Hand-over note after the customer visit

The customer sells hobby electronics through toy shops and online. They want a folding GPS camera quadcopter for people buying their first one, with a plug-on obstacle sensor. It belongs at the cheap end of the market, so every gram and every minute of assembly has to earn its place. They expect to take 60,000 a year.

What they need:

- Ready to fly with the sensor on, it must weigh under 250 g. Above that, their buyers fall into a stricter flying class.
- Folded, with the sensor off, it goes into a carrying pouch with 185 x 145 x 70 mm of room. Folding and unfolding take no tools, and the arms must stay where they are put.
- It hovers for 0.4 hours on one battery. They have fixed the supply at 7.4 V and the hover budget at 39 W.
- At full throttle it should lift at least 2.5 times its own weight, to hold its place in a breeze.
- The user swaps the battery by hand. It charges away from the aircraft, from the micro-USB cable that comes with the remote control.
- The camera sends live pictures to a phone. From the remote, it tilts from at least 25 degrees above the horizon to straight down, in 2.5 seconds or less.
- It holds position by GPS, and also close to the ground where satellite reception is poor.
- The obstacle sensor looks forward. It goes on and off by hand, can't be fitted the wrong way round, and the aircraft flies without it.

Handling is rough. They ask for a landing at 20 g on all four feet, with the battery staying in. They also want it to take a 15 N knock on the camera or the sensor, and 15 N from a hand at the end of an open arm.

It is flown outdoors in dry weather only. Processes and suppliers are open.

**Design reasoning**

Axes: x to the aircraft's left, y aft, z up from the ground, origin midway between the rotors. Sizes are in mm.

**1. What 250 g and 0.4 hours leave us**

I work with 246 g.
- Hover: 0.246 x 9.81 = 2.4 N, or 0.6 N a rotor.
- Landing at 20 g: 48 N, or 12 N a foot.
- Energy: 39 W for 0.4 h is 15.6 Wh. Two lithium polymer cells of 2,200 mAh give 7.4 x 2.2 = 16.3 Wh.

Propellers of 122 make the 39 W plausible. Their four discs cover 0.047 m², so the ideal hover power is about 11 W. With 5 W for electronics, propellers and motors together may be as poor as one third efficient. Ideal power rises as diameter falls: at 100 the total becomes about 46 W, and the flight ends after 21 minutes.

**2. Arms that pass each other in the pouch**

The rotors stand at x ±91.4, y ±88.3. In plan, the blade tips pass the fuselage by about 4.

Hinges close to the flank, near x 32, would need arms of 66. Folded straight along the flank from hinges 120 apart, two such arms overlap, and their motors would need two levels. Instead, four fixed stubs carry the hinges out to x ±48.9, y ±60.2, and the arms are only 51 long. The front ones fold back 120 degrees and the rear ones forward 139. The motors then lie 26 apart, and their cups, 22 across, clear each other on one level.

The blades fold too. The user turns each hub across its arm and lays both blades back along it. Folded size is 165 x 131 x 60.

**3. The battery is the belly**

Side by side, the cells are 68 wide, 19 more than the waist. The folded arms lie beside the waist, so the folded width would reach 150. Stacked, the cells are 34 wide and 17 high. Their closed case forms the underside behind the chin and pushes up into a bay.

An acetal leaf on each flank hooks 1.0 over a nib. At 20 g the 90 g battery pulls 0.09 x 9.81 x 20 = 18 N, or 9 N a catch. The case carries its own charger and micro-USB socket.

**4. A hinge that stays open**

A post of the upper shell passes through the arm's eye. A foot load makes 12 x 55.4 = 665 N mm there. Thrust rings above and below the eye, bearing at radii of about 6 and 8, take it, with 12 x (55.4 + 8) / 14 = 54 N on the upper one, which spares the post most of the bending.

An acetal face cam, keyed in the lower shell, is pressed on two lobes under the eye. Its spring has 2 working coils of 0.7 wire and is squeezed from 7.8 to 4.7, about 10.7 N. On a ramp of 34 degrees at a radius of 4.6 that holds 10.7 x 4.6 x 0.67 = 33 N mm before friction. The motor's reaction is 15 N mm at most. At the folded stops the cam still rests on a ramp, so the arm is pressed home there as well. The rear arms have the least, 7.7 x 4.6 x 0.55 = 19 N mm.

A hand's 15 N at the motor is 765 N mm. The open stop, 9.3 from the axis, takes about 80 N on 1 x 6.7 of wall, or 12 MPa.

**5. Rotors without gears**

Bought 1503 outrunners of 2,750 rpm a volt drive the hubs directly, each on two ball bearings. Peak torque of 15 mN m needs 15 / 3.47 = 4.3 A, and the motor is rated for 6 A. At 15,000 rpm the back EMF is 5.5 V, which leaves 1.9 V for losses.

At that speed a blade of 0.7 g pulls 49 N on its pin. This swings the blades straight, so the blade joint needs no spring.

**6. Tilting the camera inside 40 mm**

A 6 mm gear motor, held in the left cheek, lies on the tilt axis, mostly inside the housing, and turns it through a lever. The housing runs on two trunnions moulded on the cheeks. The camera group weighs a few grams close to its axis, so it needs well under 1 mN m; the motor gives 20. At 60 degrees a second the full 120 degrees take 2 s.

There is no position sensor. The processor finds the end stop from the motor's current and counts time from there. That saves a part, and the angle may drift between stops; how far has to be measured, to set how often it returns to one.

**7. Sensors where they can see**

- The GPS patch lies uppermost under the middle deck.
- The compass sits in the nose, 64 ahead of the power board and its currents.
- A downward flow camera in the chin holds position near the ground.
- The obstacle head stands on a plinth in a well of the deck. Its two latches sit 2 off centre, so it goes in one way round only.

**8. Materials and processes**

At 60,000 a year the plastic pieces, all but the sensor's window film, are injection moulded, most with draft and walls between 0.9 and 1.3.
- PC-ABS: shells, arms, hinge caps and plinth.
- ABS: covers, legs, camera housing and its mount, sensor head and battery case.
- PA6: hubs and blades.
- Acetal: cams, catches and tilt lever.
- TPE: feet.

Side cores are kept to the hub forks, camera fork, camera cheeks, lamp seats and head back. Arms and blades come in two hands, which costs extra cavities. Foam and window film are die cut, the springs are coiled, and the power, flight and sensor boards are etched in FR4.

Bought: motors, cells with their protection board, tilt motor, camera, video, flow, GPS and compass modules, plugs, power key, grommets, blade pins, lamps and screws.

**9. Wires through a moving hinge**

Three wires of 0.8 run in each arm. In folding 139 degrees they wind about 5.95 x 2.43 = 14 onto the hinge's tube, and a loose S in the arm supplies that. They pass under the eye through a fixed gateway, and foam grips in the stubs take their pull.

Hover draws 39 / 7.4 = 5.3 A. Full thrust is estimated at 19 A; the battery plug carries 4 x 7 = 28 A. The sensor's lead has a five-way plug, which fits none of the four-way sockets beside it.

**For making**
- Keep the hub's pin holes 0.03 tight.
- Keep blades and arms A and B apart.
- Weld the battery lid; it sinks 0.25.

**For assembly**
1. Build up arms, camera, nose, boards and upper shell.
2. Fit the modules, camera and power board to the lower shell, set the arms on their tubes and solder the motor wires.
3. Plug the three long leads into the flight board, close the shells, add the tail cover.
4. Turn it over; drop cam, spring and cap into each hinge and drive the screw.
5. Fit propellers, sensor and battery.

Service: propellers come off with two screws each. A hinge spring is reached from below without opening the shells. A new motor needs the shells open and three solder joints.

**Check against the brief**
- Under 250 g: to be tested. The estimate is 246 g, but bought parts and leads are uncertain by more than the 4 g left, and with the sensor on it may come out a few grams over. Without the sensor, about 11 g lighter, it should hold. Weigh first samples before labelling. Weigh the bought parts and leads before moulds are cut; any excess must come out of the shells, covers and legs, whose thinner walls then need the drop tests.
- Pouch: met, 165 x 131 x 60 in 185 x 145 x 70, folded without tools.
- 0.4 h at 39 W and 7.4 V: to be tested. A full charge gives 16.3 / 39 = 0.42 h, only 4% more than asked, so hover power and the pack's usable charge must be measured. The 0.4 h takes 96% of the charge; landing with a fifth left gives 20 minutes. If the time falls short, better propellers and motors have to be found, as a larger pack would break the 250 g.
- Lift 2.5 times the weight: 4 x 1.7 / 2.4 = 2.8 expected, to be tested.
- Arms stay put: met, with 33 N mm against the motor's 15 when open, and 19 against the arm's own weight, 0.16 N x 45 = 7, when folded. In handling, a push of about 1 N at the motor starts an arm folding.
- Hand battery swap: to be tested. Each button has 1.35 of travel to free a hook of 1.0, but the force to press it and to part the plug's eight blades must be measured.
- Micro-USB: met, the socket and charger are in the battery's case.
- Tilt: met, 30 degrees up to 90 down in 2 s, against 25 up to 90 down in 2.5 s.
- Live picture, position hold: to be tested.
- Sensor by hand, one way round, and flight without it: met, except that taking it off is to be tested: a squeeze must draw the square barbs fully clear.
- Landing at 20 g: to be tested. The arm's root sees about 18 MPa and the leg about 5 MPa; shells and catches need drop tests.
- 15 N on an open arm: 12 MPa at the stop, to be tested. Up or down, the arm's root sees about 18 x 765 / 665 = 21 MPa; pushed away from the stop, the arm folds.
- 15 N on camera or sensor: to be tested. The camera hangs on two ABS prongs, 3 x 2.8 at their thinnest, whose bending must be worked out before moulds are cut. A knock high on the sensor's head, 48 above its foot, tips it on an edge 15 from the latches and pulls 15 x 48 / 15 = 48 N on them, or 24 N each. Barbs sloping by 20 degrees would turn 24 x 0.36 = 9 N of that inward, and might let go. Their holding faces are therefore square, so that only a squeeze frees them; with 0.05 of play, the sensor may rattle a little.
- Cheap: not costed. Prices, moulds and assembly minutes, with 70 screws and 12 soldered motor wires, have to be added up.
- Outdoors, dry only: grille and vents are open and the shells have no seals, so the manual must rule out rain.

**Not yet in the model**
- Better propellers and motors: needed only if a full charge hovers for less than 0.4 h.
- Lighter shells, legs and covers: these hold up release only if the weighing shows an excess.

design.py (build123d, millimetres) builds the pieces and their assembly, and ends with product, the parts list, where each made piece names the folder of its shop programs. Its other words: bodies: what moves as one, the first standing still; joins: how the copies of a body hold; joints: a tree, each at 0 in the pose drawn; stops: copies that meet at the end of a range; followers: pushed along until they touch; springs: their two ends; cables: drawn only; order: each copy with the way it comes from, and how far; show: about six seconds of the product at work; limbs: a latch, tab or flap that bends as part of its piece; yearly: how many are made in a year; spec: the ratings, loads, sizes and flows of such a product; drives: what moves each axis; tools: tool points with their payload; balances: it walks, flies, swims or balances. Part 1 of 3:

FILE: design.py
"""Folding GPS camera quadcopter with a plug-on obstacle sensor. The nose points to -y, +x is the aircraft's left."""
import math
from functools import cache

from build123d import *


# Mouldings
FLOOR, FLANK, WALL, THIN, DRAFT, SEAM = 1.3, 1.2, 1.1, 1.0, 1.0, 0.2  # four walls: the lower shell's, the upper's, and two for smaller pieces
BOSS_D, BOSS_DRAFT = 3.6, 0.6
SCREW, SMALL_SCREW, HINGE_SCREW, MOTOR_SCREW = 1.7, 1.4, 2.2, 1.6
PILOT = {SMALL_SCREW: 1.1, SCREW: 1.35, HINGE_SCREW: 1.75}  # cored for thread-forming screws
HEAD = {SMALL_SCREW: (2.7, 1.16), SCREW: (3.2, 1.41), HINGE_SCREW: (4.2, 1.83), MOTOR_SCREW: (3.2, 1.3)}

# Fuselage; plans are the left half, from nose to tail, at the split between the shells
BELLY_Z, BAY_Z, SPLIT_Z, SHOULDER_Z, OVER_Z = 16, 31, 37, 47.4, 60
NOSE_Y, CHIN_Y, BAY_Y, TAIL_Y = -86.2, -67.6, -23.4, 58.4
WAIST = [(24.4, -28), (23.2, 54.5), (17, TAIL_Y)]
BREAST = [(16.2, NOSE_Y), (28.9, -69.3), (30.4, -30.5), (17, -11.2)]
BREAST_LEANS = [-7, 3, 1.5, 1.5, 1.5, 3, -7, -13]  # the nose's three facets overhang
WAIST_LEAN, SHOULDER_LEAN, BELLY_LEAN, BREAST_BEVEL_Z, EDGE_R = 1.5, 42.5, 11, 51.4, 2
DECK = [(-96, 47), (-89, 49.4), (-81, 51.6), (-68, 54), (-52, 55.5), (-35, 56.5), (-20, 56.9), (10, 56.5), (31, 55.6), (45, 54.3), (62, 51.9)]
CROWN_R = 260
NOSE_SEAM = [(15.5, -81.1), (27, -67.7), (34, -67.7)]
LAMP_SEAM = [(-70, 35.9), (-72.6, 45.3), (-95, 48.9)]  # y, z
TAIL_SEAM = [(8, 30.4), (15.8, 31.2), (26, 42.2)]
LAMP_AT, LAMP_D, LAMP_L = (19.3, -82.3, 40.1), 5, 6.1  # the middle of the dome, and the length behind that; it looks straight ahead, as its side core draws
SCOOP_Y, SCOOP_W, SCOOP_L, SCOOP_DEEP = -69.8, 28, 7.4, 1.9
GRILLE_SLOTS, GRILLE_PITCH, GRILLE_SLOT = 16, 1.65, (0.6, 1.1)
GILL_Y, GILL_PITCH, GILL_W, GILL_X, GILL_SWEEP, GILL_DEEP = 19.4, 6, 3.5, (16.9, 22.3), 5.6, 1.3
BUTTON_Y, BUTTON_D, BUTTON_SLOT, BUTTON_NECK, BUTTON_L = -25.2, 7.8, 0.8, 3.6, 6
KEY_Y, KEY_GAP, NECK_T = BUTTON_Y - 2, 0.25, 0.8
LOUVRE_Y, LOUVRE_W, LOUVRES, LOUVRE_PITCH, LOUVRE_SLOT, LOUVRE_DEEP = (30, 45.3), (18.6, 13.4), 10, 1.65, 0.7, 0.5
RING_AT, RING_D, RING_Z = (17.2, 46), 10, 54.4
ROOF_Z, TOWER_Z, SHELF_Z = SPLIT_Z - FLANK, 39.5, (43.7, 45.02)
FRAME_X, FRAME_Y, FRAME_Z = (15.4, 21.7), (41, 51.2, 53.8), (46.3, 50.5)  # under the tail cover
SHELL_SCREWS, TAIL_SCREW_AT = [(26, -62.5, SPLIT_Z), (19.3, -16, TOWER_Z), (19.3, 5.4, TOWER_Z)], (19.2, 46)
NOSE_SCREW_AT, CAP_SCREW_AT = (11, -74.5), (8, -83.2)

# Stubs and arms; x runs from the hinge to the motor, +y is the side away from the waist
HINGE_X, HINGE_Y, ARM_ANGLE, ARM_L = 48.9, 60.2, 33.5, 51
FOLD, STOWED = {"front": 120, "rear": 139}, 86
STUB_R, STUB_FLARE, STUB_L, STUB_TOP, STUB_BLEND, SLOT_Z, STOP_X = 9.5, 7, 48, 45, 0.8, (32.8, 41.25), -3
ARM_R, ARM_TAPER, ARM_Z, EAVE_Z, RIDGE = 8, 1.2, (34.3, 41), 41.3, (3, 44.4)
CUP_D, CUP_Z, DISH_Z, MOTOR_Z = 22, (36, 46.2), 30.6, 39.5
LEG_X, LEG_TOP, LEG_END, FOOT_H = ARM_L + 4.4, (9, 12), (6, 8), 5.6
STUB_SCREW_AT, COVER_SCREW_X, COVER_TOWER_Z = (-16.5, 8), 20, 36.7
ROOT_X = (-1.5, 3, 28)  # the arm's walls swell from the eye, and thin out again toward the cup
POST_D, STEM_D, POST_Z, PLAY, SPINE_L = 5.6, 5, 32.2, 0.2, 19.5
GUIDE_D, GUIDE_Z, GATEWAY = (8, 10.4), 38.1, (100, 162)  # the tube round the detent
CAP_D, CAP_Z = 12.4, (29.3, 31.6)
CAM_Z, CAM_EAR, CAM_NOSE, CAM_RIDE = (36.3, 37.6), 2.4, (0.5, 0.8), 0.55
LOBE_Z, LOBE_ANGLES = (38.35, 39.9), ((14, 104), (-15, 139))  # at a lobe's crest and at its root
EYE_RIBS, EYE_RIB_Z = (45, 95, 215, 275), 37.5
SPRING_D, SPRING_WIRE, SPRING_COILS, SPRING_FREE = 7.4, 0.7, 2, 7.8
FLOOR_Z, CEILING_Z = BAY_Z + FLOOR, STUB_TOP - WALL
GRIP_AT, GRIP, GRIP_SLIT, GRIP_R = (-22, 2, (FLOOR_Z + CEILING_Z) / 2), (9, CEILING_Z - FLOOR_Z, 1.2), (1.3, 0.6), 0.5
SPRING_L = CAM_Z[0] - CAP_Z[1]

# Motors and propellers
BELL_D, MOTOR_H, SHAFT_D, HUB_SCREW_Y = 18, 11.3, 2, 5.2
STATOR_D, STACK, TUBE_D, BEARING, MOTOR_PCD = 15, (4.2, 7.2), 6.4, (5, 2.5), 10
MOTOR_HOLES = (0, 120, 240)  # degrees from the arm's end
HUB_L, HUB_W, HUB_H, EAR_T, FORK_Z, PIN_X, PIN_D = 17.6, 6.2, 8, 1, (2.7, 5.4), 5.4, 2
PIN_L, PIN_HEAD = 7, (3.7, 0.6)  # flat head rivet GB/T 872
BLADE_EYE_D, BLADE_EYE_T, BLADE_EDGE = 6.4, 2.5, 0.5
BLADE_FOLD = (-96, 93)  # toward the trailing edge until it meets a hub screw, and toward the leading edge until it meets the hub
# From the pin: x, leading edge y and z, trailing edge y and z, thickness, camber
BLADE = [(1, 2.7, 0, -2.7, 0, 2.2, 0), (3.5, 3.4, 0.3, -2.6, -0.4, 2.1, 0), (6.5, 4.8, 1.2, -3.8, -1.5, 1.8, 0.2), (10, 5.8, 1.9, -5.3, -2.4, 1.5, 0.4),
         (14.5, 6.2, 2.1, -6.8, -3, 1.3, 0.6), (19.5, 6.2, 1.8, -7.6, -3.2, 1.2, 0.7), (24.5, 6, 1.3, -7.9, -3.1, 1.1, 0.7), (29.5, 5.7, 0.8, -7.8, -2.9, 1.1, 0.7),
         (34.5, 5.2, 0.4, -7.5, -2.5, 1, 0.6), (39.5, 4.6, 0.2, -6.8, -2.1, 1, 0.5), (44.5, 4, 0, -5.8, -1.7, 0.9, 0.4), (48.5, 3.4, 0, -4.8, -1.3, 0.9, 0.3),
         (52, 2.8, 0, -3.6, -0.9, 0.9, 0.2), (55.6, 2.1, 0, -2, -0.5, 0.8, 0.1)]
# Corner: side, end, hand of arm and blades, angle of the hub, swing of its two blades
CORNERS = {"front left": (1, -1, "A", 41, (11, 10)), "front right": (-1, -1, "B", -37, (-16, -3)),
           "rear left": (1, 1, "B", -48, (-7, 5)), "rear right": (-1, 1, "A", 23, (20, 18))}

# Camera, about its tilt axis
TILT_AT, TILT_RANGE = (0, -85, 21), (-30, 90)
BARREL_D, BARREL_L, FACE_Y, FACE, PANE, LENS_X = 18.6, 24.4, -9.8, (23.4, 13.4), (20.8, 11.2), -5.4
CHEEK_D, CHEEK_X, CHEEK_STEPS, CHEEK_TAIL = 18, (12.6, 18), [(13.6, 19), (10.4, 20)], (17, -4.6, 8.3)
CHEEK_SCREW_AT = (15.2, -3.1, 5.6)
TRUNNION_D, TRUNNION_X, STOP_TOOTH, GEAR_MOTOR_D, GEAR_MOTOR_X = 8, (9.2, 10.9), 1.6, 6, (-3, 16.4)
LEVER_X, LEVER_D, LEVER_L, LEVER_T, TILT_SHAFT = (-6.2, -3.4), 4.6, 6.6, 1.4, (2, 0.5)  # the shaft's diameter, and its flat from the axis
CAMERA_SCREW_AT, FORK_SCREW_AT, FORK_Z0, FORK_T, FORK_BACK = (4, 2, 5.9), (11.4, -62.6), 25.2, 1.8, -59
BEZEL_T, LENS_D, FILM = 1.2, 8, 0.5

# Obstacle sensor; the head stands on z = 0 with its open back at y = 0
PLINTH_Y, PLINTH, PLINTH_R, PLINTH_Z, PLINTH_LEAN, STEP = -49.2, (25.2, 35), 3.4, (52, 65), 5.5, (18, 22.6)
HEAD_AT, HEAD_LEAN, HEAD_SIZE, HEAD_R, HEAD_DEEP, HEAD_BEVEL = (0, -50.2, 67.5), 7, (38, 34.2), 6.5, 10.9, (2.8, 1.7)
WINDOW, WINDOW_R, WINDOW_Z = (31, 26.8), 4, 16.6
BACK_STEPS = [(29, 29.2, 0.1, 26.4, 26.2, 4.1), (22.8, 24.6, 4, 18.4, 19.4, 9)]  # width, height and y at the foot, and at the top
HEAD_SCREWS = [(11.6, 30.6), (15.5, 6.4)]
NECK_SCREW_AT, SENSOR_BOARD, SENSOR_AT, SENSOR_HOLE_X = (5.5, 4.8), (27, 19), (0, -2.4, 18), 10.5
EYE_Y, EMITTER_X, EMITTER_EYE_D, RECEIVER_EYE, GASKET = 5.6, 9.6, 4.4, (8.6, 6), (26, 8.2, 1)  # on the sensor board
LEAD_SLOT, PLINTH_LEAD_IN, WELL_LEAN = (3.4, 5.8), 0.5, 4  # the slot passes a four-way JST SH plug
PLUG, LATCH_Y, LATCH_L, BARB = (10, 3.6, 4), PLINTH_Y + 2, 7, 0.7

# Battery
CATCH_Y, CATCH_BUTTON, CATCH_Z = 13, (9.2, 24.8), (27.2, 30.4)
CELL, CELL_PAD, CELL_Y, SOCKET_Y, BATTERY_PLUG = (34, 70, 8), 1, 14.6, 53.2, (23, 3.6)
CASE, LEDGE_Z, LID_Z, LID_LEAD_IN, CRADLE_X = 0.9, 29.4, (29.7, 35.6), 0.8, 14.3
LEAF_L, LEAF_X, LEAF_Z, NIB, HOOK, CATCH_TRAVEL = 37, (19.5, 20.7), 25.4, (21.05, 32.3), 1, 1.35
TAB, TAB_PITCH, TAB_Z = (5, 0.2), 7, (24, 27)
USB_AT, USB, CHARGE_LAMP_Y = (18.6, 44), (2.5, 7.5), 36  # a micro-USB B socket

# Boards and modules
BOARD_T, BOARD_R, BLADES_A_POLE, BLADE_PITCH = 0.8, 2, 4, 2.5
POWER_BOARD, POWER_AT, POWER_HOLES = (32, 70), (0, 21, 40.5), [(13.4, -32), (13.4, 28.6)]
FLIGHT_BOARD, FLIGHT_AT, FLIGHT_HOLES = (42, 42), (0, -42, 43), [(18, -15), (18, 9)]
GPS_AT, GPS_HOLE_Y, VIDEO_AT, VIDEO_HOLE_X, FLOW_AT, FLOW_HOLE_X = (0, 8, 49), 11, (0, -48, 21.7), 14, (0, -31, 21.7), 8
COMPASS_AT, COMPASS, VIDEO_SOCKET_AT, MODULE_SOCKET_H = (0, -78, SPLIT_Z), (10, 9), (12.5, -4.6), 2.8
SWITCH_H, SWITCH_TRAVEL, GROMMET, SLEEVE_D, SLEEVE_FLANGE = 5, 0.3, (5, 3.2, 0.8), 2.4, 0.3


def tan(degrees):
    return math.tan(math.radians(degrees))


def polar(r, degrees):
    return r * math.cos(math.radians(degrees)), r * math.sin(math.radians(degrees))


def both(half):
    """A whole plan from its left half."""
    return [*half, *((-x, y) for x, y in reversed(half))]


def pair(*points):
    """Each point and its twin on the right."""
    return [(side * p[0], *p[1:]) for p in points for side in (1, -1)]


def twins(shape):
    return [shape, shape.mirror(Plane.YZ)]


def oblong(w, l, x=0, y=0):
    return [(x - w / 2, y - l / 2), (x + w / 2, y - l / 2), (x + w / 2, y + l / 2), (x - w / 2, y + l / 2)]


def moved_in(plan, by):
    """An anticlockwise plan with each edge moved inward by its own amount."""
    edges = []
    for a, b, shift in zip(plan, [*plan[1:], plan[0]], by):
        n = Vector(a[1] - b[1], b[0] - a[0]).normalized()
        edges.append((n.X, n.Y, n.X * a[0] + n.Y * a[1] + shift))
    return [((c * e - b * f) / (a * e - b * d), (a * f - c * d) / (a * e - b * d)) for (a, b, c), (d, e, f) in zip([edges[-1], *edges], edges)]


def outline(plan, z, r=0):
    wire = Wire.make_polygon([(x, y, z) for x, y in plan])
    return Face(wire).fillet_2d(r, wire.vertices()).outer_wire() if r else wire


def drafted(plan, z0, z1, lean=DRAFT, r=0, inset=0, past=0):
    """A block on a plan at z0 that narrows toward z1; lean is one angle, or one for each edge. It starts past z0 by past."""
    leans = lean if isinstance(lean, list) else [lean] * len(plan)
    way, wires = math.copysign(1, z1 - z0), []
    for rise in (-past, abs(z1 - z0)):
        by = [inset * math.hypot(1, tan(a)) + rise * tan(a) for a in leans]
        wires.append(outline(moved_in(plan, by), z0 + way * rise, r and max(r - min(by), 0.3)))
    return Solid.make_loft(wires, ruled=True)


def peg(d, z0, z1, x=0, y=0, lean=BOSS_DRAFT):
    """A round boss or core of diameter d at z1 that widens toward z0."""
    base, h = Plane((x, y, z0), z_dir=(0, 0, z1 - z0)), abs(z1 - z0)
    return Solid.make_cone(d / 2 + h * tan(lean), d / 2, h, base) if lean else Solid.make_cylinder(d / 2, h, base)


def slab(x, y, z):
    """A box between two values on each axis."""
    return Solid.make_box(*(abs(b - a) for a, b in (x, y, z)), Plane((min(x), min(y), min(z))))


def sector(a, b, z, r=12):
    """A wedge of a plan about the origin, from angle a to angle b."""
    return outline([(0, 0), polar(r, a), polar(r, (a + b) / 2), polar(r, b)], z)


def across(section, x0, x1):
    """A prism along x on a section of (y, z) points."""
    return Solid.extrude(Face(Wire.make_polygon([(x0, y, z) for y, z in section])), (x1 - x0, 0, 0))


def bevel(a, b, z, lean, inset=0):
    """The plane through the edge a to b of a plan at height z, leaning inward; its normal points out."""
    out = Vector(b[1] - a[1], a[0] - b[0]).normalized()
    normal = (out + Vector(0, 0, tan(lean))).normalized()
    return Plane(Vector(*a, z) - normal * inset, z_dir=normal)


def pilot(screw, z0, z1, x=0, y=0):
    """A screw's cored hole from z0 to z1, with a lead-in."""
    r, way, taper = PILOT[screw] / 2, math.copysign(1, z1 - z0), abs(z1 - z0) * tan(BOSS_DRAFT)
    section = [(0, z0), (r + 0.2, z0), (r + taper / 3, z0 + way * 0.3), (r - taper * 2 / 3, z1), (0, z1)]
    return Pos(x, y) * Solid.revolve(Face(Wire.make_polygon([(out, 0, z) for out, z in section])), 360, Axis.Z)


def sunk(screw, z0, seat, z1, x=0, y=0):
    """A counterbore from z0 to the head's seat, and the clearance hole on to z1."""
    return peg(HEAD[screw][0] + 0.3, z0, seat, x, y).fuse(peg(screw + 0.2, z0, z1, x, y, 0))


def tower(screw, z0, z1, x=0, y=0):
    """The hollow post that takes a counterbore."""
    return peg(HEAD[screw][0] + 0.3 + 2 * THIN, z0, z1, x, y)


FORWARD = Plane.XZ  # for what is drawn toward the nose: plans are (x, z) and heights run along -y
SIDEWAYS = Plane.YZ  # plans are (y, z) and heights run along x
REAR_HINGE = Pos(HINGE_X, HINGE_Y) * Rot(0, 0, ARM_ANGLE)


# ---------------------------------------------------------------- fuselage skin
@cache
def under_deck(inset=0):
    """All that lies under the deck, which is crowned both ways."""
    with BuildPart() as deck:
        with BuildSketch(Plane.YZ):
            with BuildLine():
                top = Spline([(y, z - inset) for y, z in DECK])
                Polyline(top @ 1, (DECK[-1][0], 20), (DECK[0][0], 20), top @ 0)
            make_face()
        revolve(axis=Axis((0, 0, DECK[6][1] - CROWN_R), (0, 1, 0)), revolution_arc=40)
    return deck.part.rotate(Axis((0, 0, DECK[6][1] - CROWN_R), (0, 1, 0)), -20)


def deck_z(y):
    return Edge.make_spline([(0, *p) for p in DECK]).find_intersection_points(Axis((0, y, 0), (0, 0, 1)))[0].Z


@cache
def fuselage(inset=0, past=0):
    """The fuselage above the split: a waist with sloping shoulders and a wide, faceted breast."""
    waist = drafted(both(WAIST), SPLIT_Z, OVER_Z, WAIST_LEAN, inset=inset, past=past)
    breast = drafted(both(BREAST), SPLIT_Z, OVER_Z, BREAST_LEANS, inset=inset, past=past)
    for half, k, z, lean in ((WAIST, 0, SHOULDER_Z, SHOULDER_LEAN), (BREAST, 2, BREAST_BEVEL_Z, 45)):
        plan = moved_in(both(half), [(z - SPLIT_Z) * tan(WAIST_LEAN)] * 2 * len(half))
        for a, b in ((plan[k], plan[k + 1]), (plan[-k - 2], plan[-k - 1])):
            if half is WAIST:
                waist = waist.split(bevel(a, b, z, lean, inset), Keep.BOTTOM)
            else:
                breast = breast.split(bevel(a, b, z, lean, inset), Keep.BOTTOM)
    with BuildPart() as skin:
        add([waist, breast])
        add(under_deck(inset), mode=Mode.INTERSECT)
        brows = [e for e in skin.edges() if e.length > 30 and abs(e.center().X) > 25 and e.center().Z > 50]
        fillet(brows, EDGE_R - inset)
        tail = [e for e in skin.edges() if e.center().Y > WAIST[1][1] - 1.2 and e.center().Z > SPLIT_Z]
        fillet(tail, EDGE_R - 0.4 - inset)
    return skin.part


def corner_places(shape, ends=(1, -1)):
    """A shape drawn at the rear left hinge, and its mirror images at the other hinges."""
    rear = REAR_HINGE * shape
    return [s for end in ends for s in twins(rear if end > 0 else rear.mirror(Plane.XZ))]


def finger(r, length, angles, z):
    """A wire with a round end about the origin; its two sides run toward -x and close in by angles."""
    a, b = polar(r, -90 - angles[0]), polar(r, 90 + angles[1])
    ends = [(-length, p[1] + way * (length + p[0]) * tan(angle)) for p, way, angle in ((a, 1, angles[0]), (b, -1, angles[1]))]
    points = [Vector(*p, z) for p in (b, ends[1], ends[0], a)]
    return Wire([Edge.make_three_point_arc(points[3], (r, 0, z), points[0]), *(Edge.make_line(p, q) for p, q in zip(points, points[1:]))])


@cache
def stub(z1, inset=0, past=0):
    """Half a stub, from the split to z1."""
    way = math.copysign(1, z1 - SPLIT_Z)
    rises = (-past, abs(z1 - SPLIT_Z) - inset)
    half = Solid.make_loft([finger(STUB_R - inset - rise * tan(DRAFT), STUB_L, (0, -STUB_FLARE), SPLIT_Z + way * rise) for rise in rises], ruled=True)
    rim = [e for e in half.faces().sort_by(Axis.Z)[-(way > 0)].edges() if e.center().X > 1 - STUB_L]
    return half.fillet(1.4 - inset, rim)


def slot_ends():
    """For the front and the rear stubs, where the folded arm meets the wall."""
    turns = {-1: math.radians(FOLD["front"] + ARM_TAPER), 1: math.radians(FOLD["rear"] + ARM_TAPER)}
    return [(end, (STUB_R * math.cos(turn) - ARM_R - 0.03) / math.sin(turn)) for end, turn in turns.items()]


def arm_slots(z1):
    """The openings in which the arms swing; each one's two ends are its arm's stops."""
    slots = []
    for end, far in slot_ends():
        slots += corner_places(drafted([(far, -12), (12, -12), (12, 12), (STOP_X, 12), (STOP_X, -5), (far, -5)], SPLIT_Z, z1, past=0.5), [end])
    return slots


def nose_zone(gap=0):
    left = [(x, y - gap) for x, y in NOSE_SEAM]
    return drafted(both([(left[-1][0], -100), *reversed(left)]), SPLIT_Z, OVER_Z, -0.6 if gap == 0 else 0.6, past=3)


def lamp_zone(gap=0):
    (y0, z0), (y1, z1), (y2, z2) = LAMP_SEAM
    return across([(y0 - gap, z0 - 3), (y0 - gap, z0), (y1 - gap, z1 - gap), (y2, z2 - gap), (y2, z0 - 3)], -35, 35)


def tail_zone(gap=0):
    over_stubs = drafted(both([*TAIL_SEAM, (TAIL_SEAM[-1][0], 65)]), SHELF_Z[1] + gap, OVER_Z, 0.6 if gap else -0.6, inset=gap)
    return over_stubs.fuse(drafted(oblong(43, 16, 0, TAIL_Y), SPLIT_Z - 1, STUB_TOP + 1, -0.6, inset=gap))


def well(grow=0):
    """The deck's recess for the plinth; it opens upward to lead that in."""
    return drafted(oblong(*PLINTH, 0, PLINTH_Y), PLINTH_Z[0] - grow, OVER_Z, -WELL_LEAN, r=PLINTH_R, inset=-PLAY - grow)


def scoop(grow=0):
    """The air scoop ahead of the plinth: a ramp down to a steep grille."""
    top, lip = deck_z(SCOOP_Y), SCOOP_Y - SCOOP_L
    side = [(SCOOP_Y + 1.5, top + 2), (SCOOP_Y - 1.5, top - SCOOP_DEEP - 0.3), (lip - 3, deck_z(lip) - 0.1), (lip - 3, top + 2)]
    return across(moved_in(side[::-1], [-grow] * 4), -20, 20) & drafted(oblong(SCOOP_W + 2 * grow, 30, 0, SCOOP_Y), top, top - 5, 12, past=4)


def under_shoulder(inset):
    a, b = moved_in(both(WAIST), [(SHOULDER_Z - SPLIT_Z) * tan(WAIST_LEAN)] * 2 * len(WAIST))[:2]
    return bevel(a, b, SHOULDER_Z, SHOULDER_LEAN, inset)


def gill_plan(y, w):
    return [(GILL_X[0], y), (GILL_X[1], y + GILL_SWEEP), (GILL_X[1], y + GILL_SWEEP + w), (GILL_X[0], y + w)]


def gills(grow=0):
    """Two blind gills in each shoulder."""
    pockets = [drafted(gill_plan(y, GILL_W), SHOULDER_Z + 2, OVER_Z, -0.6, r=0.4, inset=-grow, past=5) for y in (GILL_Y, GILL_Y + GILL_PITCH)]
    return [twin for pocket in pockets for twin in twins(pocket.split(under_shoulder(GILL_DEEP + grow), Keep.TOP))]


def hanging(d, z, x, y):
    """A boss that hangs from the deck down to z."""
    return peg(d, OVER_Z, z, x, y) & fuselage(WALL / 2, 2)


def cored(screw, z, x, y):
    """The hole in such a boss: up to the deck's inside, or as far as a core pin reaches."""
    inside = max(point.Z for point, _ in fuselage(FLANK, 2).find_intersection_points(Axis((x, y, 0), (0, 0, 1))))
    return pilot(screw, z, min(inside - 0.3, z + 9 * PILOT[screw]), x, y)


# ---------------------------------------------------------------- shells
def tail_frame():
    """A shelf and webs under the tail cover, which tie the rear stubs to each other and to the deck."""
    (x0, x1), (y0, y1, y2), (low, high), edge = FRAME_X, FRAME_Y, FRAME_Z, WAIST[1][0] - 0.2
    shelf = drafted(both([(x0, y1), (x0, y0), (edge, y0), (edge, y2 - 1), (x1, y2)]), *SHELF_Z)
    web = drafted(oblong(1.4, y2 - TAIL_SEAM[1][1] + 0.5, x0 + 0.8, (y2 + TAIL_SEAM[1][1] - 0.9) / 2), SHELF_Z[0] + 0.5, high, 0.6)
    web = web.cut(across([(20, 40), (y0 + 0.1, 40), (y0 + 0.1, SHELF_Z[1]), (y0 - 1.2, low), (20, low)], 0, x1), across([(y0 + 4, high), (y2, low + 1), (y2, OVER_Z)], 0, x1))
    outer = drafted(oblong(1.4, 8, x1 - 0.7, y0 - 1.5), SHELF_Z[0] + 0.5, high, 0.6) & fuselage(WALL + SEAM, 2)
    return [shelf, *twins(web), *twins(outer), drafted(oblong(2 * x0 + 1, 1.4, 0, (y1 + y2) / 2), SHELF_Z[0] + 0.5, low + 1, 0.6)]


def make_upper_shell():
    with BuildPart() as shell:
        add(fuselage())
        add(corner_places(stub(STUB_TOP)))
        fillet([e for e in shell.edges(Select.NEW) if e.center().Y < 0 and e.center().Z > SPLIT_Z + 0.1], STUB_BLEND)
        add([fuselage(FLANK, 2), *corner_places(stub(STUB_TOP, WALL, 2))], mode=Mode.SUBTRACT)
        # a rim ahead of the tail cover, with a knee under each end and two gussets past the gills
        rim = drafted(both([*TAIL_SEAM, (TAIL_SEAM[-1][0], 43)]), FRAME_Z[0], OVER_Z, -1.2, inset=-FLANK)
        knees = twins(drafted(oblong(4, 6.4, FRAME_X[1] + 0.7, FRAME_Y[0] - 2.6), SHELF_Z[0], OVER_Z, -0.6))
        gusset = drafted(oblong(FLANK, 16, FRAME_X[0] + 0.2, GILL_Y + 3), FRAME_Z[0], OVER_Z, -0.5) & across([(GILL_Y - 5, 54), (GILL_Y + 11, FRAME_Z[0]), (GILL_Y + 11, OVER_Z), (GILL_Y - 5, OVER_Z)], 0, 30)
        add([part & fuselage(WALL / 2, 2) for part in (rim, *knees, *twins(gusset))])
        add([nose_zone(), tail_zone()], mode=Mode.SUBTRACT)
        add(tail_frame())
        add([peg(SCREW + 0.2, SHELF_Z[0] - 1, SHELF_Z[1] + 1, *p, 0) for p in pair(TAIL_SCREW_AT)], mode=Mode.SUBTRACT)
        add(arm_slots(SLOT_Z[1]), mode=Mode.SUBTRACT)
        for end, far in slot_ends():  # gussets behind the stops
            add(corner_places(drafted(oblong(1.5, 5.6, far - 0.9, 3.1 - STUB_R), STUB_TOP - WALL / 2, SPLIT_Z, 0.6) & stub(STUB_TOP, WALL / 2, 1), [end]))
        # hinge posts: a journal for the arm, a lead-in and a stem for the detent cam; a ring takes the arm's bending
        root, step = STUB_TOP - WALL / 2, LOBE_Z[0] + 0.2
        post = peg(POST_D - 0.05, root, step + 0.25).fuse(peg(STEM_D, step + 0.25, step, lean=45), peg(STEM_D - 0.14, step + 0.1, POST_Z))
        ring = peg(12, root, ARM_Z[1] + 0.1) - peg(9.6, ARM_Z[1], root + 1)
        # spokes and a spine carry each post; the spring presses the arm on the spokes' inner ends, and a pad backs the open stop
        spokes = [Rot(0, 0, angle) * drafted(oblong(length, WALL), root, z, 0.5) for angle in (50, -50) for length, z in ((11, SLOT_Z[1]), (8.4, ARM_Z[1] + 0.02))]
        spine = drafted(oblong(SPINE_L + STUB_R - 0.7, FLANK, (STUB_R - 0.7 - SPINE_L) / 2), root, SLOT_Z[1] + 0.1, 0.5)
        pad = drafted([(STOP_X - 0.1, ARM_R), (STOP_X - 0.1, STUB_R - 0.2), (-12, STUB_R + 0.9), (-12, STUB_R + 0.5)], root, SPLIT_Z, 0.5)
        add([rib for part in (post.fuse(ring, spine, *spokes) - pilot(HINGE_SCREW, POST_Z, root - 0.6), pad & stub(STUB_TOP, 0.3, 1)) for rib in corner_places(part)])
        u, v = STUB_SCREW_AT  # a screw closes each rear stub to a box
        add(corner_places(drafted(oblong(BOSS_D + 0.2, 4.8, u, v + 0.5), root, SPLIT_Z, 0.6, r=1.2) - pilot(SCREW, SPLIT_Z, root - 0.6, u, v), [1]))
        # bosses: lower shell, nose face, flight board, GPS module
        bosses = [(BOSS_D, *at) for at in pair(*SHELL_SCREWS, (*NOSE_SCREW_AT, SPLIT_Z))]
        bosses += [(GROMMET[0] - 0.4, x, FLIGHT_AT[1] + y, FLIGHT_AT[2] + BOARD_T + GROMMET[2]) for x, y in pair(*FLIGHT_HOLES)]
        bosses += [(BOSS_D, 0, GPS_AT[1] + y, GPS_AT[2] + BOARD_T) for y in (GPS_HOLE_Y, -GPS_HOLE_Y)]
        add([hanging(d, z, x, y) for d, x, y, z in bosses])
        add([cored(SCREW, z, x, y) for _, x, y, z in bosses], mode=Mode.SUBTRACT)
        # well for the obstacle sensor, with the socket's window and a slot for each latch
        add([well(FLANK) & fuselage(WALL / 2, 2), scoop(FLANK) & fuselage(WALL / 2, 2)])
        add([well(), scoop()], mode=Mode.SUBTRACT)
        add(slab((-PLUG[0] / 2 - 0.05, PLUG[0] / 2 + 0.05), (PLINTH_Y - PLUG[1] / 2 - 0.05, PLINTH_Y + PLUG[1] / 2 + 0.05), (PLINTH_Z[0] - 2, PLINTH_Z[0] + 1)), mode=Mode.SUBTRACT)
        add(twins(slab((PLINTH[0] / 2 - 2, PLINTH[0] / 2 + 0.1), (LATCH_Y - LATCH_L / 2 - 0.3, LATCH_Y + LATCH_L / 2 + 0.3), (PLINTH_Z[0] - 2, PLINTH_Z[0] + 1))), mode=Mode.SUBTRACT)
        with BuildSketch(Plane.XY.offset(deck_z(SCOOP_Y) - 4)):
            with Locations((0, SCOOP_Y - 0.85)), GridLocations(GRILLE_PITCH, 0, GRILLE_SLOTS, 1):
                Rectangle(*GRILLE_SLOT)
        extrude(amount=5, mode=Mode.SUBTRACT)
        # the wall is backed where the gills are sunk in it
        backing = drafted(gill_plan(GILL_Y, GILL_PITCH + GILL_W), SHOULDER_Z - 4, OVER_Z, -0.6, inset=-THIN).split(under_shoulder(GILL_DEEP + THIN), Keep.TOP)
        add([(twin & fuselage(WALL / 2, 2)) - tail_zone() for twin in twins(backing)])
        add(gills(), mode=Mode.SUBTRACT)
        # the power button is a tongue of the deck, with a stem down to the switch
        top = deck_z(BUTTON_Y)
        with BuildSketch(Plane.XY.offset(top - 2.5)):
            with Locations((0, BUTTON_Y)):
                Circle(BUTTON_D / 2 + BUTTON_SLOT)
                Rectangle(BUTTON_NECK + 2 * BUTTON_SLOT, BUTTON_L, align=(Align.CENTER, Align.MIN))
                Circle(BUTTON_D / 2, mode=Mode.SUBTRACT)
                Rectangle(BUTTON_NECK, BUTTON_D, align=(Align.CENTER, Align.MIN), mode=Mode.SUBTRACT)
        extrude(amount=4, mode=Mode.SUBTRACT)
        add(peg(5.6, top + 1, top - 0.2, 0, BUTTON_Y, 30), mode=Mode.SUBTRACT)
        add(drafted(oblong(BUTTON_NECK + 2 * BUTTON_SLOT, 3.6, 0, BUTTON_Y + BUTTON_L - 1.4), top - 1.6, top, 20) & under_deck(NECK_T), mode=Mode.SUBTRACT)  # the neck is thinned to bend
        add(peg(2, top - WALL + 0.3, FLIGHT_AT[2] + BOARD_T + SWITCH_H + KEY_GAP, 0, KEY_Y))
    return shell.part


def make_nose_cap():
    with BuildPart() as cap:
        add(fuselage(0, WALL))
        fillet([e for e in cap.edges() if e.center().Y < BREAST[1][1] - 1 and e.bounding_box().min.Z > SHOULDER_Z], 0.5)
        add(nose_zone(SEAM), mode=Mode.INTERSECT)
        brow = moved_in(both(BREAST), [(LAMP_SEAM[1][1] - SPLIT_Z) * tan(a) for a in BREAST_LEANS])
        hollow = drafted(brow, LAMP_SEAM[1][1], OVER_Z, [max(a, DRAFT) for a in BREAST_LEANS], inset=WALL, past=12)
        add([hollow & under_deck(WALL + 0.25), lamp_zone()], mode=Mode.SUBTRACT)
        add([hanging(BOSS_D - 0.6, SPLIT_Z, *p) for p in pair(CAP_SCREW_AT)])
        add([cored(SMALL_SCREW, SPLIT_Z, *p) for p in pair(CAP_SCREW_AT)], mode=Mode.SUBTRACT)
    return cap.part


def lamp_places():
    """Each lamp's foot; it shines along +z, and its leads lie one over the other."""
    return [Pos(x, y + LAMP_L, z) * Location(FORWARD) * Rot(0, 0, 90) for x, y, z in pair(LAMP_AT)]


def lamp_holes(out=12):
    return [place * peg(LAMP_D + 0.06, out, 0.5) for place in lamp_places()]


def make_nose_face():
    x, y, z = LAMP_AT
    with BuildPart() as face:
        add(fuselage(0, WALL))
        add(lamp_zone(SEAM), mode=Mode.INTERSECT)
        add(fuselage(WALL), mode=Mode.SUBTRACT)
        add(slab((-26, 26), (LAMP_SEAM[0][0] - 1, CHIN_Y - SEAM), (SPLIT_Z - WALL, SPLIT_Z)))
        # a seat for the lamp in each corner
        seat = drafted(oblong(LAMP_D + 2.6, 12, x, y + LAMP_L - 7), SPLIT_Z - 0.3, z + LAMP_D / 2 + 1.3, 0.5)
        add([twin & fuselage(WALL / 2, 2) for twin in twins(seat)])
        add(lamp_holes(), mode=Mode.SUBTRACT)
        # two kerbs square the compass to the aircraft
        add(twins(drafted(oblong(THIN, COMPASS[1] - 3, (COMPASS[0] + THIN + PLAY) / 2, COMPASS_AT[1] + 1), SPLIT_Z - 0.1, SPLIT_Z + 1)))
        add([peg(SCREW + 0.2, SPLIT_Z - 2, SPLIT_Z + 0.1, *p, 0) for p in pair(NOSE_SCREW_AT)], mode=Mode.SUBTRACT)
        add([peg(SMALL_SCREW + 0.2, SPLIT_Z - 2, SPLIT_Z + 0.1, *p, 0) for p in pair(CAP_SCREW_AT)], mode=Mode.SUBTRACT)
    return face.part


def ring_hollow(grow=0):
    return twins(peg(RING_D - 2 * (WALL - grow), SHOULDER_Z - 1, RING_Z - 3 + grow, *RING_AT, DRAFT))


def make_tail_cover():
    (y0, y1), (w0, w1) = LOUVRE_Y, LOUVRE_W
    louvre = [(w0 / 2, y0), (w1 / 2, y1), (-w1 / 2, y1), (-w0 / 2, y0)]
    with BuildPart() as cover:
        add(fuselage())
        fillet([e for e in cover.edges() if e.length > 40 and abs(e.center().Z - SHOULDER_Z) < 0.2], EDGE_R)
        with BuildPart(mode=Mode.PRIVATE) as ring:  # its foot flares into the shoulder
            with BuildSketch(Plane.XZ):
                with BuildLine():
                    Polyline((RING_D / 2 + 1.4, SHOULDER_Z - 1), (0, SHOULDER_Z - 1), (0, RING_Z), (RING_D / 2 - 0.3, RING_Z), (RING_D / 2, RING_Z - 0.3))
                    Spline((RING_D / 2, RING_Z - 0.3), (RING_D / 2 + 1.4, SHOULDER_Z - 1), tangents=((0.05, -1), (0.45, -1)))
                make_face()
            revolve(axis=Axis.Z)
        add(twins(Pos(*RING_AT) * ring.part & drafted(both(WAIST), SPLIT_Z, OVER_Z, WAIST_LEAN, inset=0.05)))
        add([fuselage(WALL, 2), *ring_hollow()], mode=Mode.SUBTRACT)
        add(drafted(louvre, OVER_Z, SHOULDER_Z, inset=-1.4) & under_deck(WALL / 2) - under_deck(LOUVRE_DEEP + 0.95))
        add(twins(peg(RING_D - 0.6, RING_Z - 3, RING_Z - 0.1, *RING_AT, DRAFT)))
        add(tail_zone(SEAM), mode=Mode.INTERSECT)
        # two blind rings, stepped and dished
        with BuildPart(mode=Mode.PRIVATE) as dish:
            with BuildSketch(Plane.XZ):
                with BuildLine():
                    Polyline((2.4, -1.2), (2.7, -0.6), (3.5, -0.6), (3.7, -0.3), (4.3, 0.3), (0, 0.3), (0, -1.9))
                    RadiusArc((0, -1.9), (2.4, -1.2), -5)
                make_face()
            revolve(axis=Axis.Z)
        with Locations(*pair((*RING_AT, RING_Z))):
            add(dish.part, mode=Mode.SUBTRACT)
        # louvres in a sunk field with a bevelled rim
        slope = math.degrees(math.atan2(deck_z(y1) - deck_z(y0), y1 - y0))
        field = drafted(louvre, 0, 2, -55, r=1, past=0.4).rotate(Axis((0, y1, 0), (1, 0, 0)), slope)
        add(Pos(0, 0, deck_z(y1) - LOUVRE_DEEP) * field - under_deck(LOUVRE_DEEP), mode=Mode.SUBTRACT)
        with BuildSketch(Plane.XY.offset(SHOULDER_Z)):
            with Locations((0, (y0 + y1) / 2 + 0.7)), GridLocations(LOUVRE_PITCH, 0, LOUVRES, 1):
                Rectangle(LOUVRE_SLOT, y1 - y0 - 2)
            Polygon(*moved_in(louvre, [0.2] * 4), align=None, mode=Mode.INTERSECT)
        extrude(amount=OVER_Z - SHOULDER_Z, mode=Mode.SUBTRACT)
        add([peg(BOSS_D + 0.4, RING_Z - 2.7, SHELF_Z[1], *p) for p in pair(TAIL_SCREW_AT)])
        add([pilot(SCREW, SHELF_Z[1], RING_Z - 3.2, *p) for p in pair(TAIL_SCREW_AT)], mode=Mode.SUBTRACT)
    return cover.part


def waist_plan(y0, y1=None):
    """The waist's plan from y0 back to y1, or to the tail."""
    (xa, ya), (xb, yb) = WAIST[:2]
    at = lambda y: (xa + (xb - xa) * (max(y, ya) - ya) / (yb - ya), y)
    return both([at(y0), at(y1)] if y1 else [at(y0), *WAIST[1:]])


KEEL_LEAN = 3  # the lower shell's flanks
KEEL_IN = (SPLIT_Z - BAY_Z) * tan(KEEL_LEAN)


@cache
def keel(inset=0, past=0):
    """The breast's underside with the chin below it."""
    plan = both([(BREAST[1][0], CHIN_Y), BREAST[2], (waist_plan(BAY_Y)[0][0] - 0.6, BAY_Y + 2.6)])
    upper = drafted(plan, SPLIT_Z, BAY_Z + inset, KEEL_LEAN, inset=inset, past=past) & drafted(oblong(80, 80, 0, (BAY_Y - inset if inset else 0) - 40), SPLIT_Z, BELLY_Z, BOSS_DRAFT, past=3)
    chin = drafted(moved_in(waist_plan(CHIN_Y, BAY_Y), [KEEL_IN, 0, KEEL_IN, KEEL_IN]), BAY_Z, BELLY_Z + inset, [BELLY_LEAN, DRAFT, BELLY_LEAN, KEEL_LEAN], inset=inset, past=1.5)
    corners = [e for e in chin.edges() if e.center().Y < CHIN_Y + 3 and abs(e.center().X) > 10]
    chin = chin.fillet(2.5 - inset, [*chin.faces().sort_by(Axis.Z)[0].edges().sort_by(SortBy.LENGTH)[-2:], *corners])
    return upper.fuse(chin)


def bay():
    """The battery's room, open below, with a lead-in at its mouth that runs out short of the chin."""
    plan = moved_in(waist_plan(BAY_Y), [KEEL_IN + FLANK] * 5 + [0])
    mouth = drafted(moved_in(plan, [-0.3] * 5 + [8]), BAY_Z, BAY_Z + 1, [25] * 5 + [75], past=0.1)
    return [drafted(plan, BAY_Z, ROOF_Z, r=1, past=1), mouth]


def lower_rooms(inset):
    """The hollows of the chin and of the four stubs, open above."""
    bay_wall = drafted(both(WAIST), SPLIT_Z, BAY_Z - 1, -DRAFT, inset=0.2 + FLOOR - inset, past=3)
    rear = [room - bay_wall for room in corner_places(stub(BAY_Z, inset, 2), [1])]
    front = [room - slab((-26, 26), (BAY_Y - 8, 0), (0, OVER_Z)) for room in corner_places(stub(BAY_Z, inset, 2), [-1])]
    return [keel(inset, 2), *rear, *front]


def rim_notches():
    """A notch in the low rim under each arm's slot."""
    return corner_places(drafted(oblong(2.8, 4, -10.5, -STUB_R), FLOOR_Z + 0.1, SLOT_Z[0] + 1, -10))


def camera_opening():
    return drafted(oblong(2 * CHEEK_X[1] + 1.2, 6, 0, CHIN_Y), SPLIT_Z + 1, BELLY_Z + FLOOR)


def lower_screws():
    """Each screw that the lower shell sinks: x, y, foot of its tower, top."""
    in_stub = tuple((REAR_HINGE * Pos(*STUB_SCREW_AT, SPLIT_Z)).position)
    return [(x, y, ROOF_Z if y > BAY_Y and abs(x) < WAIST[1][0] else BAY_Z, z) for x, y, z in pair(*SHELL_SCREWS, in_stub, (*TAIL_SCREW_AT, SHELF_Z[0]))]


def guide_bore():
    """The way up through the lower shell for the detent cam, with a keyway for each of its ears."""
    keyways = drafted(oblong(GUIDE_D[1] + 0.6, CAM_EAR + PLAY), GUIDE_Z, BAY_Z - 1, -BOSS_DRAFT)
    return peg(GUIDE_D[0], BAY_Z - 1, GUIDE_Z).fuse(keyways)

def make_lower_shell():
    with BuildPart() as shell:
        add(keel())
        add(corner_places(stub(BAY_Z), [-1]))
        fillet([e for e in shell.edges(Select.NEW) if BAY_Z + 0.1 < e.center().Z < SPLIT_Z - 0.1], STUB_BLEND)
        add([drafted(both(WAIST), SPLIT_Z, BAY_Z, KEEL_LEAN, r=1.6), *corner_places(stub(BAY_Z), [1])])
        add([*lower_rooms(FLOOR), *bay()], mode=Mode.SUBTRACT)
        add([*arm_slots(SLOT_Z[0]), *rim_notches()], mode=Mode.SUBTRACT)
        # at each hinge a tube that keys the detent cam, a thrust ring with a gateway for the wires, and a spine behind it
        gateway = Solid.make_loft([sector(GATEWAY[0] + k, GATEWAY[1] - k, z) for k, z in ((1, BAY_Z), (0, ARM_Z[0]))], ruled=True)
        ring = peg(2 * ARM_R + 0.4, BAY_Z + WALL / 2, ARM_Z[0] - 0.15).cut(peg(2 * (ARM_R - WALL), ARM_Z[0], BAY_Z), gateway)
        spine = drafted(oblong(SPINE_L - ARM_R + 0.6, THIN, -(SPINE_L + ARM_R - 0.6) / 2), BAY_Z + WALL / 2, ARM_Z[0] - 0.3, 0.5)
        add([rib for part in (ring, spine, peg(GUIDE_D[1], BAY_Z + WALL / 2, GUIDE_Z)) for rib in corner_places(part)])
        add(corner_places(guide_bore()), mode=Mode.SUBTRACT)
        add(camera_opening(), mode=Mode.SUBTRACT)
        # lips that locate the upper shell
        for span in ((-12, 1.5), (CATCH_Y + 6, 30)):
            (xa, ya), (xb, yb) = waist_plan(*span)[:2]
            add(twins(drafted([(xa - 2.6, ya), (xa - 1.35, ya), (xb - 1.35, yb), (xb - 2.6, yb)], SPLIT_Z, SPLIT_Z + 1.2, 3, past=0.3)))
        add([tower(SCREW, z0 + 0.3, z1, x, y) for x, y, z0, z1 in lower_screws()])
        add([sunk(SCREW, z0 - 1, z1 - THIN, z1 + 1, x, y) for x, y, z0, z1 in lower_screws()], mode=Mode.SUBTRACT)
        # bosses: power board, camera fork, video module, flow camera
        bosses = [(x, POWER_AT[1] + y, ROOF_Z, POWER_AT[2]) for x, y in pair(*POWER_HOLES)] + [(*p, BELLY_Z, FORK_Z0) for p in pair(FORK_SCREW_AT)]
        bosses += [(x, at[1], BELLY_Z, at[2]) for at, half in ((VIDEO_AT, VIDEO_HOLE_X), (FLOW_AT, FLOW_HOLE_X)) for x in (half, -half)]
        add([peg(BOSS_D, z0 + 0.5, z1, x, y) for x, y, z0, z1 in bosses])
        add([drafted(oblong(FLOOR, 2 * (FORK_BACK - y), x, y), FORK_Z0, BELLY_Z + 0.5, -0.5) for x, y in pair(FORK_SCREW_AT)])  # the camera fork can't rock on these ribs
        add([pilot(SCREW, z1, z1 - (4.8 if z0 == ROOF_Z else 4.6), x, y) for x, y, z0, z1 in bosses], mode=Mode.SUBTRACT)
        # a nib for each battery catch, under a window in the roof
        add(twins(slab((NIB[0], 23), (CATCH_Y - 4, CATCH_Y + 4), (BAY_Z, NIB[1]))))
        add(nib_windows(), mode=Mode.SUBTRACT)
        with BuildSketch(Plane.XY.offset(ROOF_Z - 1)):
            with Locations((0, SOCKET_Y)):
                Rectangle(BATTERY_PLUG[0] + 0.6, BATTERY_PLUG[1] + 0.6)
            with Locations((0, 19.4)), GridLocations(0, 28, 1, 2):
                RectangleRounded(30, 25, 4)  # air passes between battery and power board
            with Locations((0, BAY_Y + 9)):
                RectangleRounded(21, 10, 4)
        extrude(amount=3, mode=Mode.SUBTRACT)
        # the flow camera's eye and the video module's vents
        with BuildSketch(Plane.XY.offset(BELLY_Z - 1)):
            with Locations(FLOW_AT[:2]):
                Circle(3.3)
            with Locations(VIDEO_AT[:2]), GridLocations(3, 0, 8, 1):
                SlotOverall(18, 1.6, rotation=90)
        extrude(amount=WALL + 1.5, mode=Mode.SUBTRACT)
    return shell.part


def nib_windows():
    return twins(drafted(oblong(1.8, 8.6, NIB[0] + 0.45, CATCH_Y), SPLIT_Z + 2, NIB[1], 0.6))


# ---------------------------------------------------------------- arms
def arm_plan(z, inset=0):
    """The arm's outline at height z: the eye, and sides that close in toward the cup."""
    return finger(ARM_R - inset - abs(z - CUP_Z[0]) * tan(DRAFT), ARM_L - 4, (ARM_TAPER, ARM_TAPER), z).mirror(Plane.YZ)


@cache
def beam(inset=0):
    """The arm between hinge and cup: a ridged roof that steps down where the stub's cheek lies over it when folded."""
    low = ARM_Z[0] - (inset > 0)
    levels = [arm_plan(low, inset), arm_plan(CUP_Z[0], inset), arm_plan(RIDGE[1] + 1, inset)]
    if inset:
        levels = [arm_plan(low, inset - 2 * (CUP_Z[0] - low) * tan(DRAFT)), levels[2]]
    body = Solid.make_loft(levels, ruled=True)
    for side in (1, -1):
        a, b = (0, side * ARM_R), (ARM_L, side * (ARM_R - ARM_L * tan(ARM_TAPER)))
        lean = math.degrees(math.atan2(ARM_R - 0.4 - side * RIDGE[0], RIDGE[1] - EAVE_Z))
        body = body.split(bevel(*((b, a) if side > 0 else (a, b)), EAVE_Z, lean, inset), Keep.BOTTOM)
    cheek = drafted(oblong(80, 2 * STUB_R + 1, -10, 0), ARM_Z[1] - inset, RIDGE[1] + 2, -25, inset=-inset * 0.6)
    return body - Rot(0, 0, FOLD["rear"]) * cheek


def channel(x):
    """Half the arm's inside width."""
    return ARM_R - WALL - x * tan(ARM_TAPER)


def motor_holes(x=0):
    return [(x + u, v) for u, v in (polar(MOTOR_PCD / 2, angle) for angle in MOTOR_HOLES)]


def wire_way():
    """Where the motor's wires leave the cup."""
    return drafted(oblong(6, 4.4, ARM_L - CUP_D / 2 + 0.8), ARM_Z[0] - 1, MOTOR_Z + 1.9)


def make_arm_b():
    with BuildPart() as arm:
        add(beam())
        add(beam(WALL), mode=Mode.SUBTRACT)
        add(peg(CUP_D + 0.2, ARM_Z[0] - 1, CUP_Z[0], ARM_L, 0, 0), mode=Mode.SUBTRACT)
        x0, x1, x2 = ROOT_X
        swell = drafted([(x0, channel(0)), (x1, channel(x2)), (x2, channel(x2)), (x2, ARM_R), (x0, ARM_R)], ARM_Z[0], RIDGE[1], -DRAFT)
        add([side & beam(WALL / 2) for side in (swell, swell.mirror(Plane.XZ))])
        # motor cup
        add(peg(CUP_D - 0.3, *CUP_Z, ARM_L, 0, 0.8))
        add([peg(BELL_D + 1.5, CUP_Z[1] + 1, MOTOR_Z, ARM_L), peg(CUP_D - 2 * WALL - 0.1, CUP_Z[0] - 1, MOTOR_Z - WALL, ARM_L)], mode=Mode.SUBTRACT)
        with BuildSketch(Plane.XY.offset(MOTOR_Z - 2)):
            with Locations((ARM_L, 0)):
                Circle(2.2)
                with Locations(*motor_holes()):
                    Circle(MOTOR_SCREW / 2 + 0.1)
        extrude(amount=3, mode=Mode.SUBTRACT)
        # the lug that stops the open arm against the stub's wall
        add(drafted([(STOP_X + 0.08, ARM_R - 1.15), (2, ARM_R - 0.8), (2, STUB_R - 0.3), (STOP_X + 0.08, STUB_R + 0.3)], ARM_Z[0], ARM_Z[1], 0.5))
        # journal, with two lobes for the detent: at the open stop the cam's noses ride on ramps of 34 degrees,
        # and at either folded stop on ramps of 30, so that the spring presses the arm against the stop
        roof, recess = ARM_Z[1] - WALL / 2, LOBE_Z[0] + 0.3
        lobe = Solid.make_loft([sector(*angles, z) for angles, z in zip(LOBE_ANGLES, LOBE_Z)], ruled=True) & peg(GUIDE_D[1], roof, LOBE_Z[0] - 1, lean=0)
        add([peg(GUIDE_D[0] - 0.4, roof, recess, lean=0), lobe, Rot(0, 0, 180) * lobe])
        add(peg(GUIDE_D[0] - 0.1, ARM_Z[0], recess, lean=0), mode=Mode.SUBTRACT)
        # four ribs centre the eye on the lower shell's tube until the post is in
        inner, outer = GUIDE_D[1] / 2 + PLAY, ARM_R - 0.8
        rib = drafted(oblong(outer - inner, THIN, (inner + outer) / 2), roof, EYE_RIB_Z, 0.5).fuse(drafted(oblong(1.6, THIN, inner), roof, LOBE_Z[0], 0.5))
        add([Rot(0, 0, angle) * rib for angle in EYE_RIBS])
        add([peg(POST_D + PLAY, ARM_Z[0], ARM_Z[1] + 1, lean=0), peg(POST_D + PLAY, ARM_Z[1] + 0.1, ARM_Z[1] - 0.3, lean=45)], mode=Mode.SUBTRACT)
        add(peg(BOSS_D, RIDGE[1], COVER_TOWER_Z, COVER_SCREW_X) & beam(WALL / 2))
        add([wire_way(), pilot(SCREW, COVER_TOWER_Z, COVER_TOWER_Z + 4.6, COVER_SCREW_X)], mode=Mode.SUBTRACT)
    return arm.part


def make_arm_a():
    with BuildPart() as arm:
        add(make_arm_b().mirror(Plane.XZ))
    return arm.part


def shank(inset=0, past=0):
    """The tapered leg."""
    lean = [math.degrees(math.atan((LEG_TOP[k] - LEG_END[k]) / 2 / (DISH_Z - FOOT_H))) for k in (1, 0, 1, 0)]
    return drafted(oblong(*LEG_TOP, LEG_X), DISH_Z, FOOT_H - past, lean, r=3.8, inset=inset, past=WALL / 2 + 2 * past)


def dish(inset=0):
    cone = peg(CUP_D - 0.9 - 2 * inset, CUP_Z[0] + inset, DISH_Z + inset, ARM_L, 0, 5.7)
    return cone.fillet(1.4 - inset, cone.faces().sort_by(Axis.Z)[0].edges())


def leg_notch():
    """The dish's rim is cut down to the wire cover where that joins it."""
    return drafted(oblong(5.2, 2 * (ARM_R - WALL) - 1.7, ARM_L - CUP_D / 2 + 1), ARM_Z[0] + THIN, CUP_Z[0] + 1, -DRAFT)


def make_leg():
    """The leg, the dish under the motor cup and the arm's wire cover in one; two of the motor's screws clamp it to the cup."""
    edge = [(x, channel(max(x, ROOT_X[2])) - 0.12) for x in (ARM_R - 0.4, ROOT_X[2], ARM_L - 6)]
    with BuildPart() as leg:
        with BuildSketch(Plane.XY.offset(ARM_Z[0])):
            Polygon(*((x, -y) for x, y in edge), *reversed(edge), align=None)
        extrude(amount=THIN)
        add([dish(), shank(), tower(SCREW, ARM_Z[0] + 0.3, COVER_TOWER_Z, COVER_SCREW_X)])
        add([dish(THIN), shank(THIN, 1), sunk(SCREW, ARM_Z[0] - 1, COVER_TOWER_Z - THIN, COVER_TOWER_Z + 1, COVER_SCREW_X)], mode=Mode.SUBTRACT)
        add(leg_notch(), mode=Mode.SUBTRACT)
        # a tower for each of these screws, tied to the dish's wall
        floor, tie = MOTOR_Z - WALL, drafted(oblong(4, 0.8, CUP_D / 2 - 2), CUP_Z[0] - 0.4, DISH_Z, -0.5)
        add([tower(MOTOR_SCREW, DISH_Z + THIN / 2, floor, *p) for p in motor_holes(ARM_L)[1:]])
        add([Pos(ARM_L, 0) * Rot(0, 0, angle) * tie & dish(THIN / 2) for angle in MOTOR_HOLES[1:]])
        add([sunk(MOTOR_SCREW, DISH_Z - 1, floor - THIN, floor + 1, *p) for p in motor_holes(ARM_L)[1:]], mode=Mode.SUBTRACT)
    return leg.part


def make_foot():
    with BuildPart() as foot:
        add(drafted(oblong(*LEG_END, LEG_X), FOOT_H, 0, 3, r=2.4))
        fillet(foot.faces().sort_by(Axis.Z)[0].edges(), 1.2)
        add(drafted(oblong(*LEG_END, LEG_X), FOOT_H, FOOT_H + 4, [-3.7, -2.7, -3.7, -2.7], r=2.4, inset=THIN - 0.1))  # the soft plug swells inside the leg
        chamfer(foot.faces().sort_by(Axis.Z)[-1].edges(), 0.6)
        add(peg(2, FOOT_H + 5, 2, LEG_X), mode=Mode.SUBTRACT)
    return foot.part


def make_detent_cam():
    """A face cam whose two ears slide in the lower shell's keyways; the spring presses the nose on each ear against the arm's lobes."""
    (flat, high), tip = CAM_NOSE, LOBE_Z[0] + CAM_RIDE
    with BuildPart() as cam:
        with BuildSketch(Plane.YZ):
            Polygon(*both([(CAM_EAR / 2, CAM_Z[0]), (CAM_EAR / 2, tip - high), (flat / 2, tip)]), align=None)
        extrude(amount=GUIDE_D[1], both=True)
        add(peg(GUIDE_D[1], CAM_Z[0], tip, lean=0), mode=Mode.INTERSECT)
        add(peg(GUIDE_D[0] - 0.1, CAM_Z[1], tip, lean=0), mode=Mode.SUBTRACT)
        with BuildSketch(Plane.XY.offset(CAM_Z[0])):
            Circle(GUIDE_D[0] / 2 - 0.15)
        extrude(amount=CAM_Z[1] - CAM_Z[0])
        add(peg(STEM_D + PLAY, CAM_Z[0], tip, lean=0), mode=Mode.SUBTRACT)
    return cam.part


def make_hinge_cap():
    """It seats the detent's spring, and its screw draws the lower shell and the post together."""
    with BuildPart() as cap:
        add(peg(CAP_D - 0.6, BAY_Z, CAP_Z[0], lean=10))
        fillet(cap.faces().sort_by(Axis.Z)[0].edges(), 0.4)
        add([peg(GUIDE_D[0], BAY_Z - 0.1, CAP_Z[1]), peg(SPRING_D - 2 * SPRING_WIRE - PLAY, BAY_Z, POST_Z)])
        add(sunk(HINGE_SCREW, CAP_Z[0] - 1, POST_Z - THIN, POST_Z + 1), mode=Mode.SUBTRACT)
    return cap.part


def make_detent_spring():
    with BuildPart() as spring:
        with BuildSketch():
            Circle(SPRING_D / 2)
            Circle(SPRING_D / 2 - SPRING_WIRE, mode=Mode.SUBTRACT)
        extrude(amount=SPRING_L)
    return spring.part


def make_wire_grip():
    """Foam that stands between the halves of a stub; the motor's three wires are pushed down its slit, which squeezes them by a quarter."""
    with BuildPart() as grip:
        with BuildSketch():
            RectangleRounded(*GRIP[:2], GRIP_R)
            with Locations((0, GRIP[1] / 2)):
                SlotOverall(GRIP[1] + 2 * GRIP_SLIT[0], GRIP_SLIT[1], rotation=90, mode=Mode.SUBTRACT)
        extrude(amount=GRIP[2])
    return grip.part


# ---------------------------------------------------------------- propellers
def hub_fork(side, reach=HUB_L / 2 + 1):
    """The gap between the hub's tines at one end."""
    return Rot(0, 0, 90 - 90 * side) * (SIDEWAYS * drafted(oblong(30, FORK_Z[1] - FORK_Z[0] - 0.06, 0, sum(FORK_Z) / 2), PIN_X - BLADE_EYE_D / 2 - 0.25, reach, -0.55))


def make_hub():
    with BuildPart() as hub:
        with BuildSketch():
            SlotOverall(HUB_L, HUB_W)
        extrude(amount=HUB_H, taper=0.6)
        fillet(hub.faces().sort_by(Axis.Z)[-1].edges(), 0.6)
        with BuildSketch() as ears:
            Polygon(*both([(1.6, -HUB_SCREW_Y - 2.3), (2.6, -5), (6.5, -2), (6.5, 2), (2.6, 5), (1.6, HUB_SCREW_Y + 2.3)]), align=None)
            fillet(ears.vertices(), 0.8)
            with GridLocations(0, 2 * HUB_SCREW_Y, 1, 2):
                Circle(MOTOR_SCREW / 2 + 0.1, mode=Mode.SUBTRACT)
        extrude(amount=EAR_T)
        add(peg(3.8, HUB_H - 0.1, HUB_H + 1.2, lean=5))
        add([hub_fork(1), hub_fork(-1)], mode=Mode.SUBTRACT)
        with BuildSketch():
            Circle(SHAFT_D / 2 + 0.02)  # pilots on the motor's shaft
            with GridLocations(2 * PIN_X, 0, 2, 1):
                Circle(PIN_D / 2 - 0.015)  # the pins are 0.03 tight
        extrude(amount=HUB_H + 2, mode=Mode.SUBTRACT)
        add(peg(SHAFT_D, -0.1, 0.3, lean=45), mode=Mode.SUBTRACT)
        add([peg(PIN_HEAD[0] + PLAY, -1, HUB_H - PIN_L, x) for x in (PIN_X, -PIN_X)], mode=Mode.SUBTRACT)  # the bell shuts the pins' heads in
    return hub.part


def aerofoil(x, y0, z0, y1, z1, thick, camber):
    edge = max(BLADE_EDGE, 2 * thick - 2.6) / 2
    crest = lambda way: (x, (y0 + y1) / 2, (z0 + z1) / 2 + camber + way * thick / 2)
    arcs = [Edge.make_spline([(x, y0, z0 + way * edge), crest(way), (x, y1, z1 + way * edge)], parameters=[0, 0.5, 1]) for way in (1, -1)]
    return Wire([arcs[0], Edge.make_line(arcs[0] @ 1, arcs[1] @ 1), arcs[1], Edge.make_line(arcs[1] @ 0, arcs[0] @ 0)])


def make_blade_b():
    """Turns anticlockwise, seen from above."""
    with BuildPart() as blade:
        loft([Face(aerofoil(*row)) for row in BLADE])
        fillet([e for e in blade.faces().sort_by(Axis.X)[-1].edges() if e.length < 1], 1)
        Cylinder(BLADE_EYE_D / 2, BLADE_EYE_T)
        Cylinder((PIN_D + PLAY) / 2, 2 * BLADE_EYE_T, mode=Mode.SUBTRACT)
    return blade.part


def make_blade_a():
    with BuildPart() as blade:
        add(make_blade_b().mirror(Plane.XZ))
    return blade.part
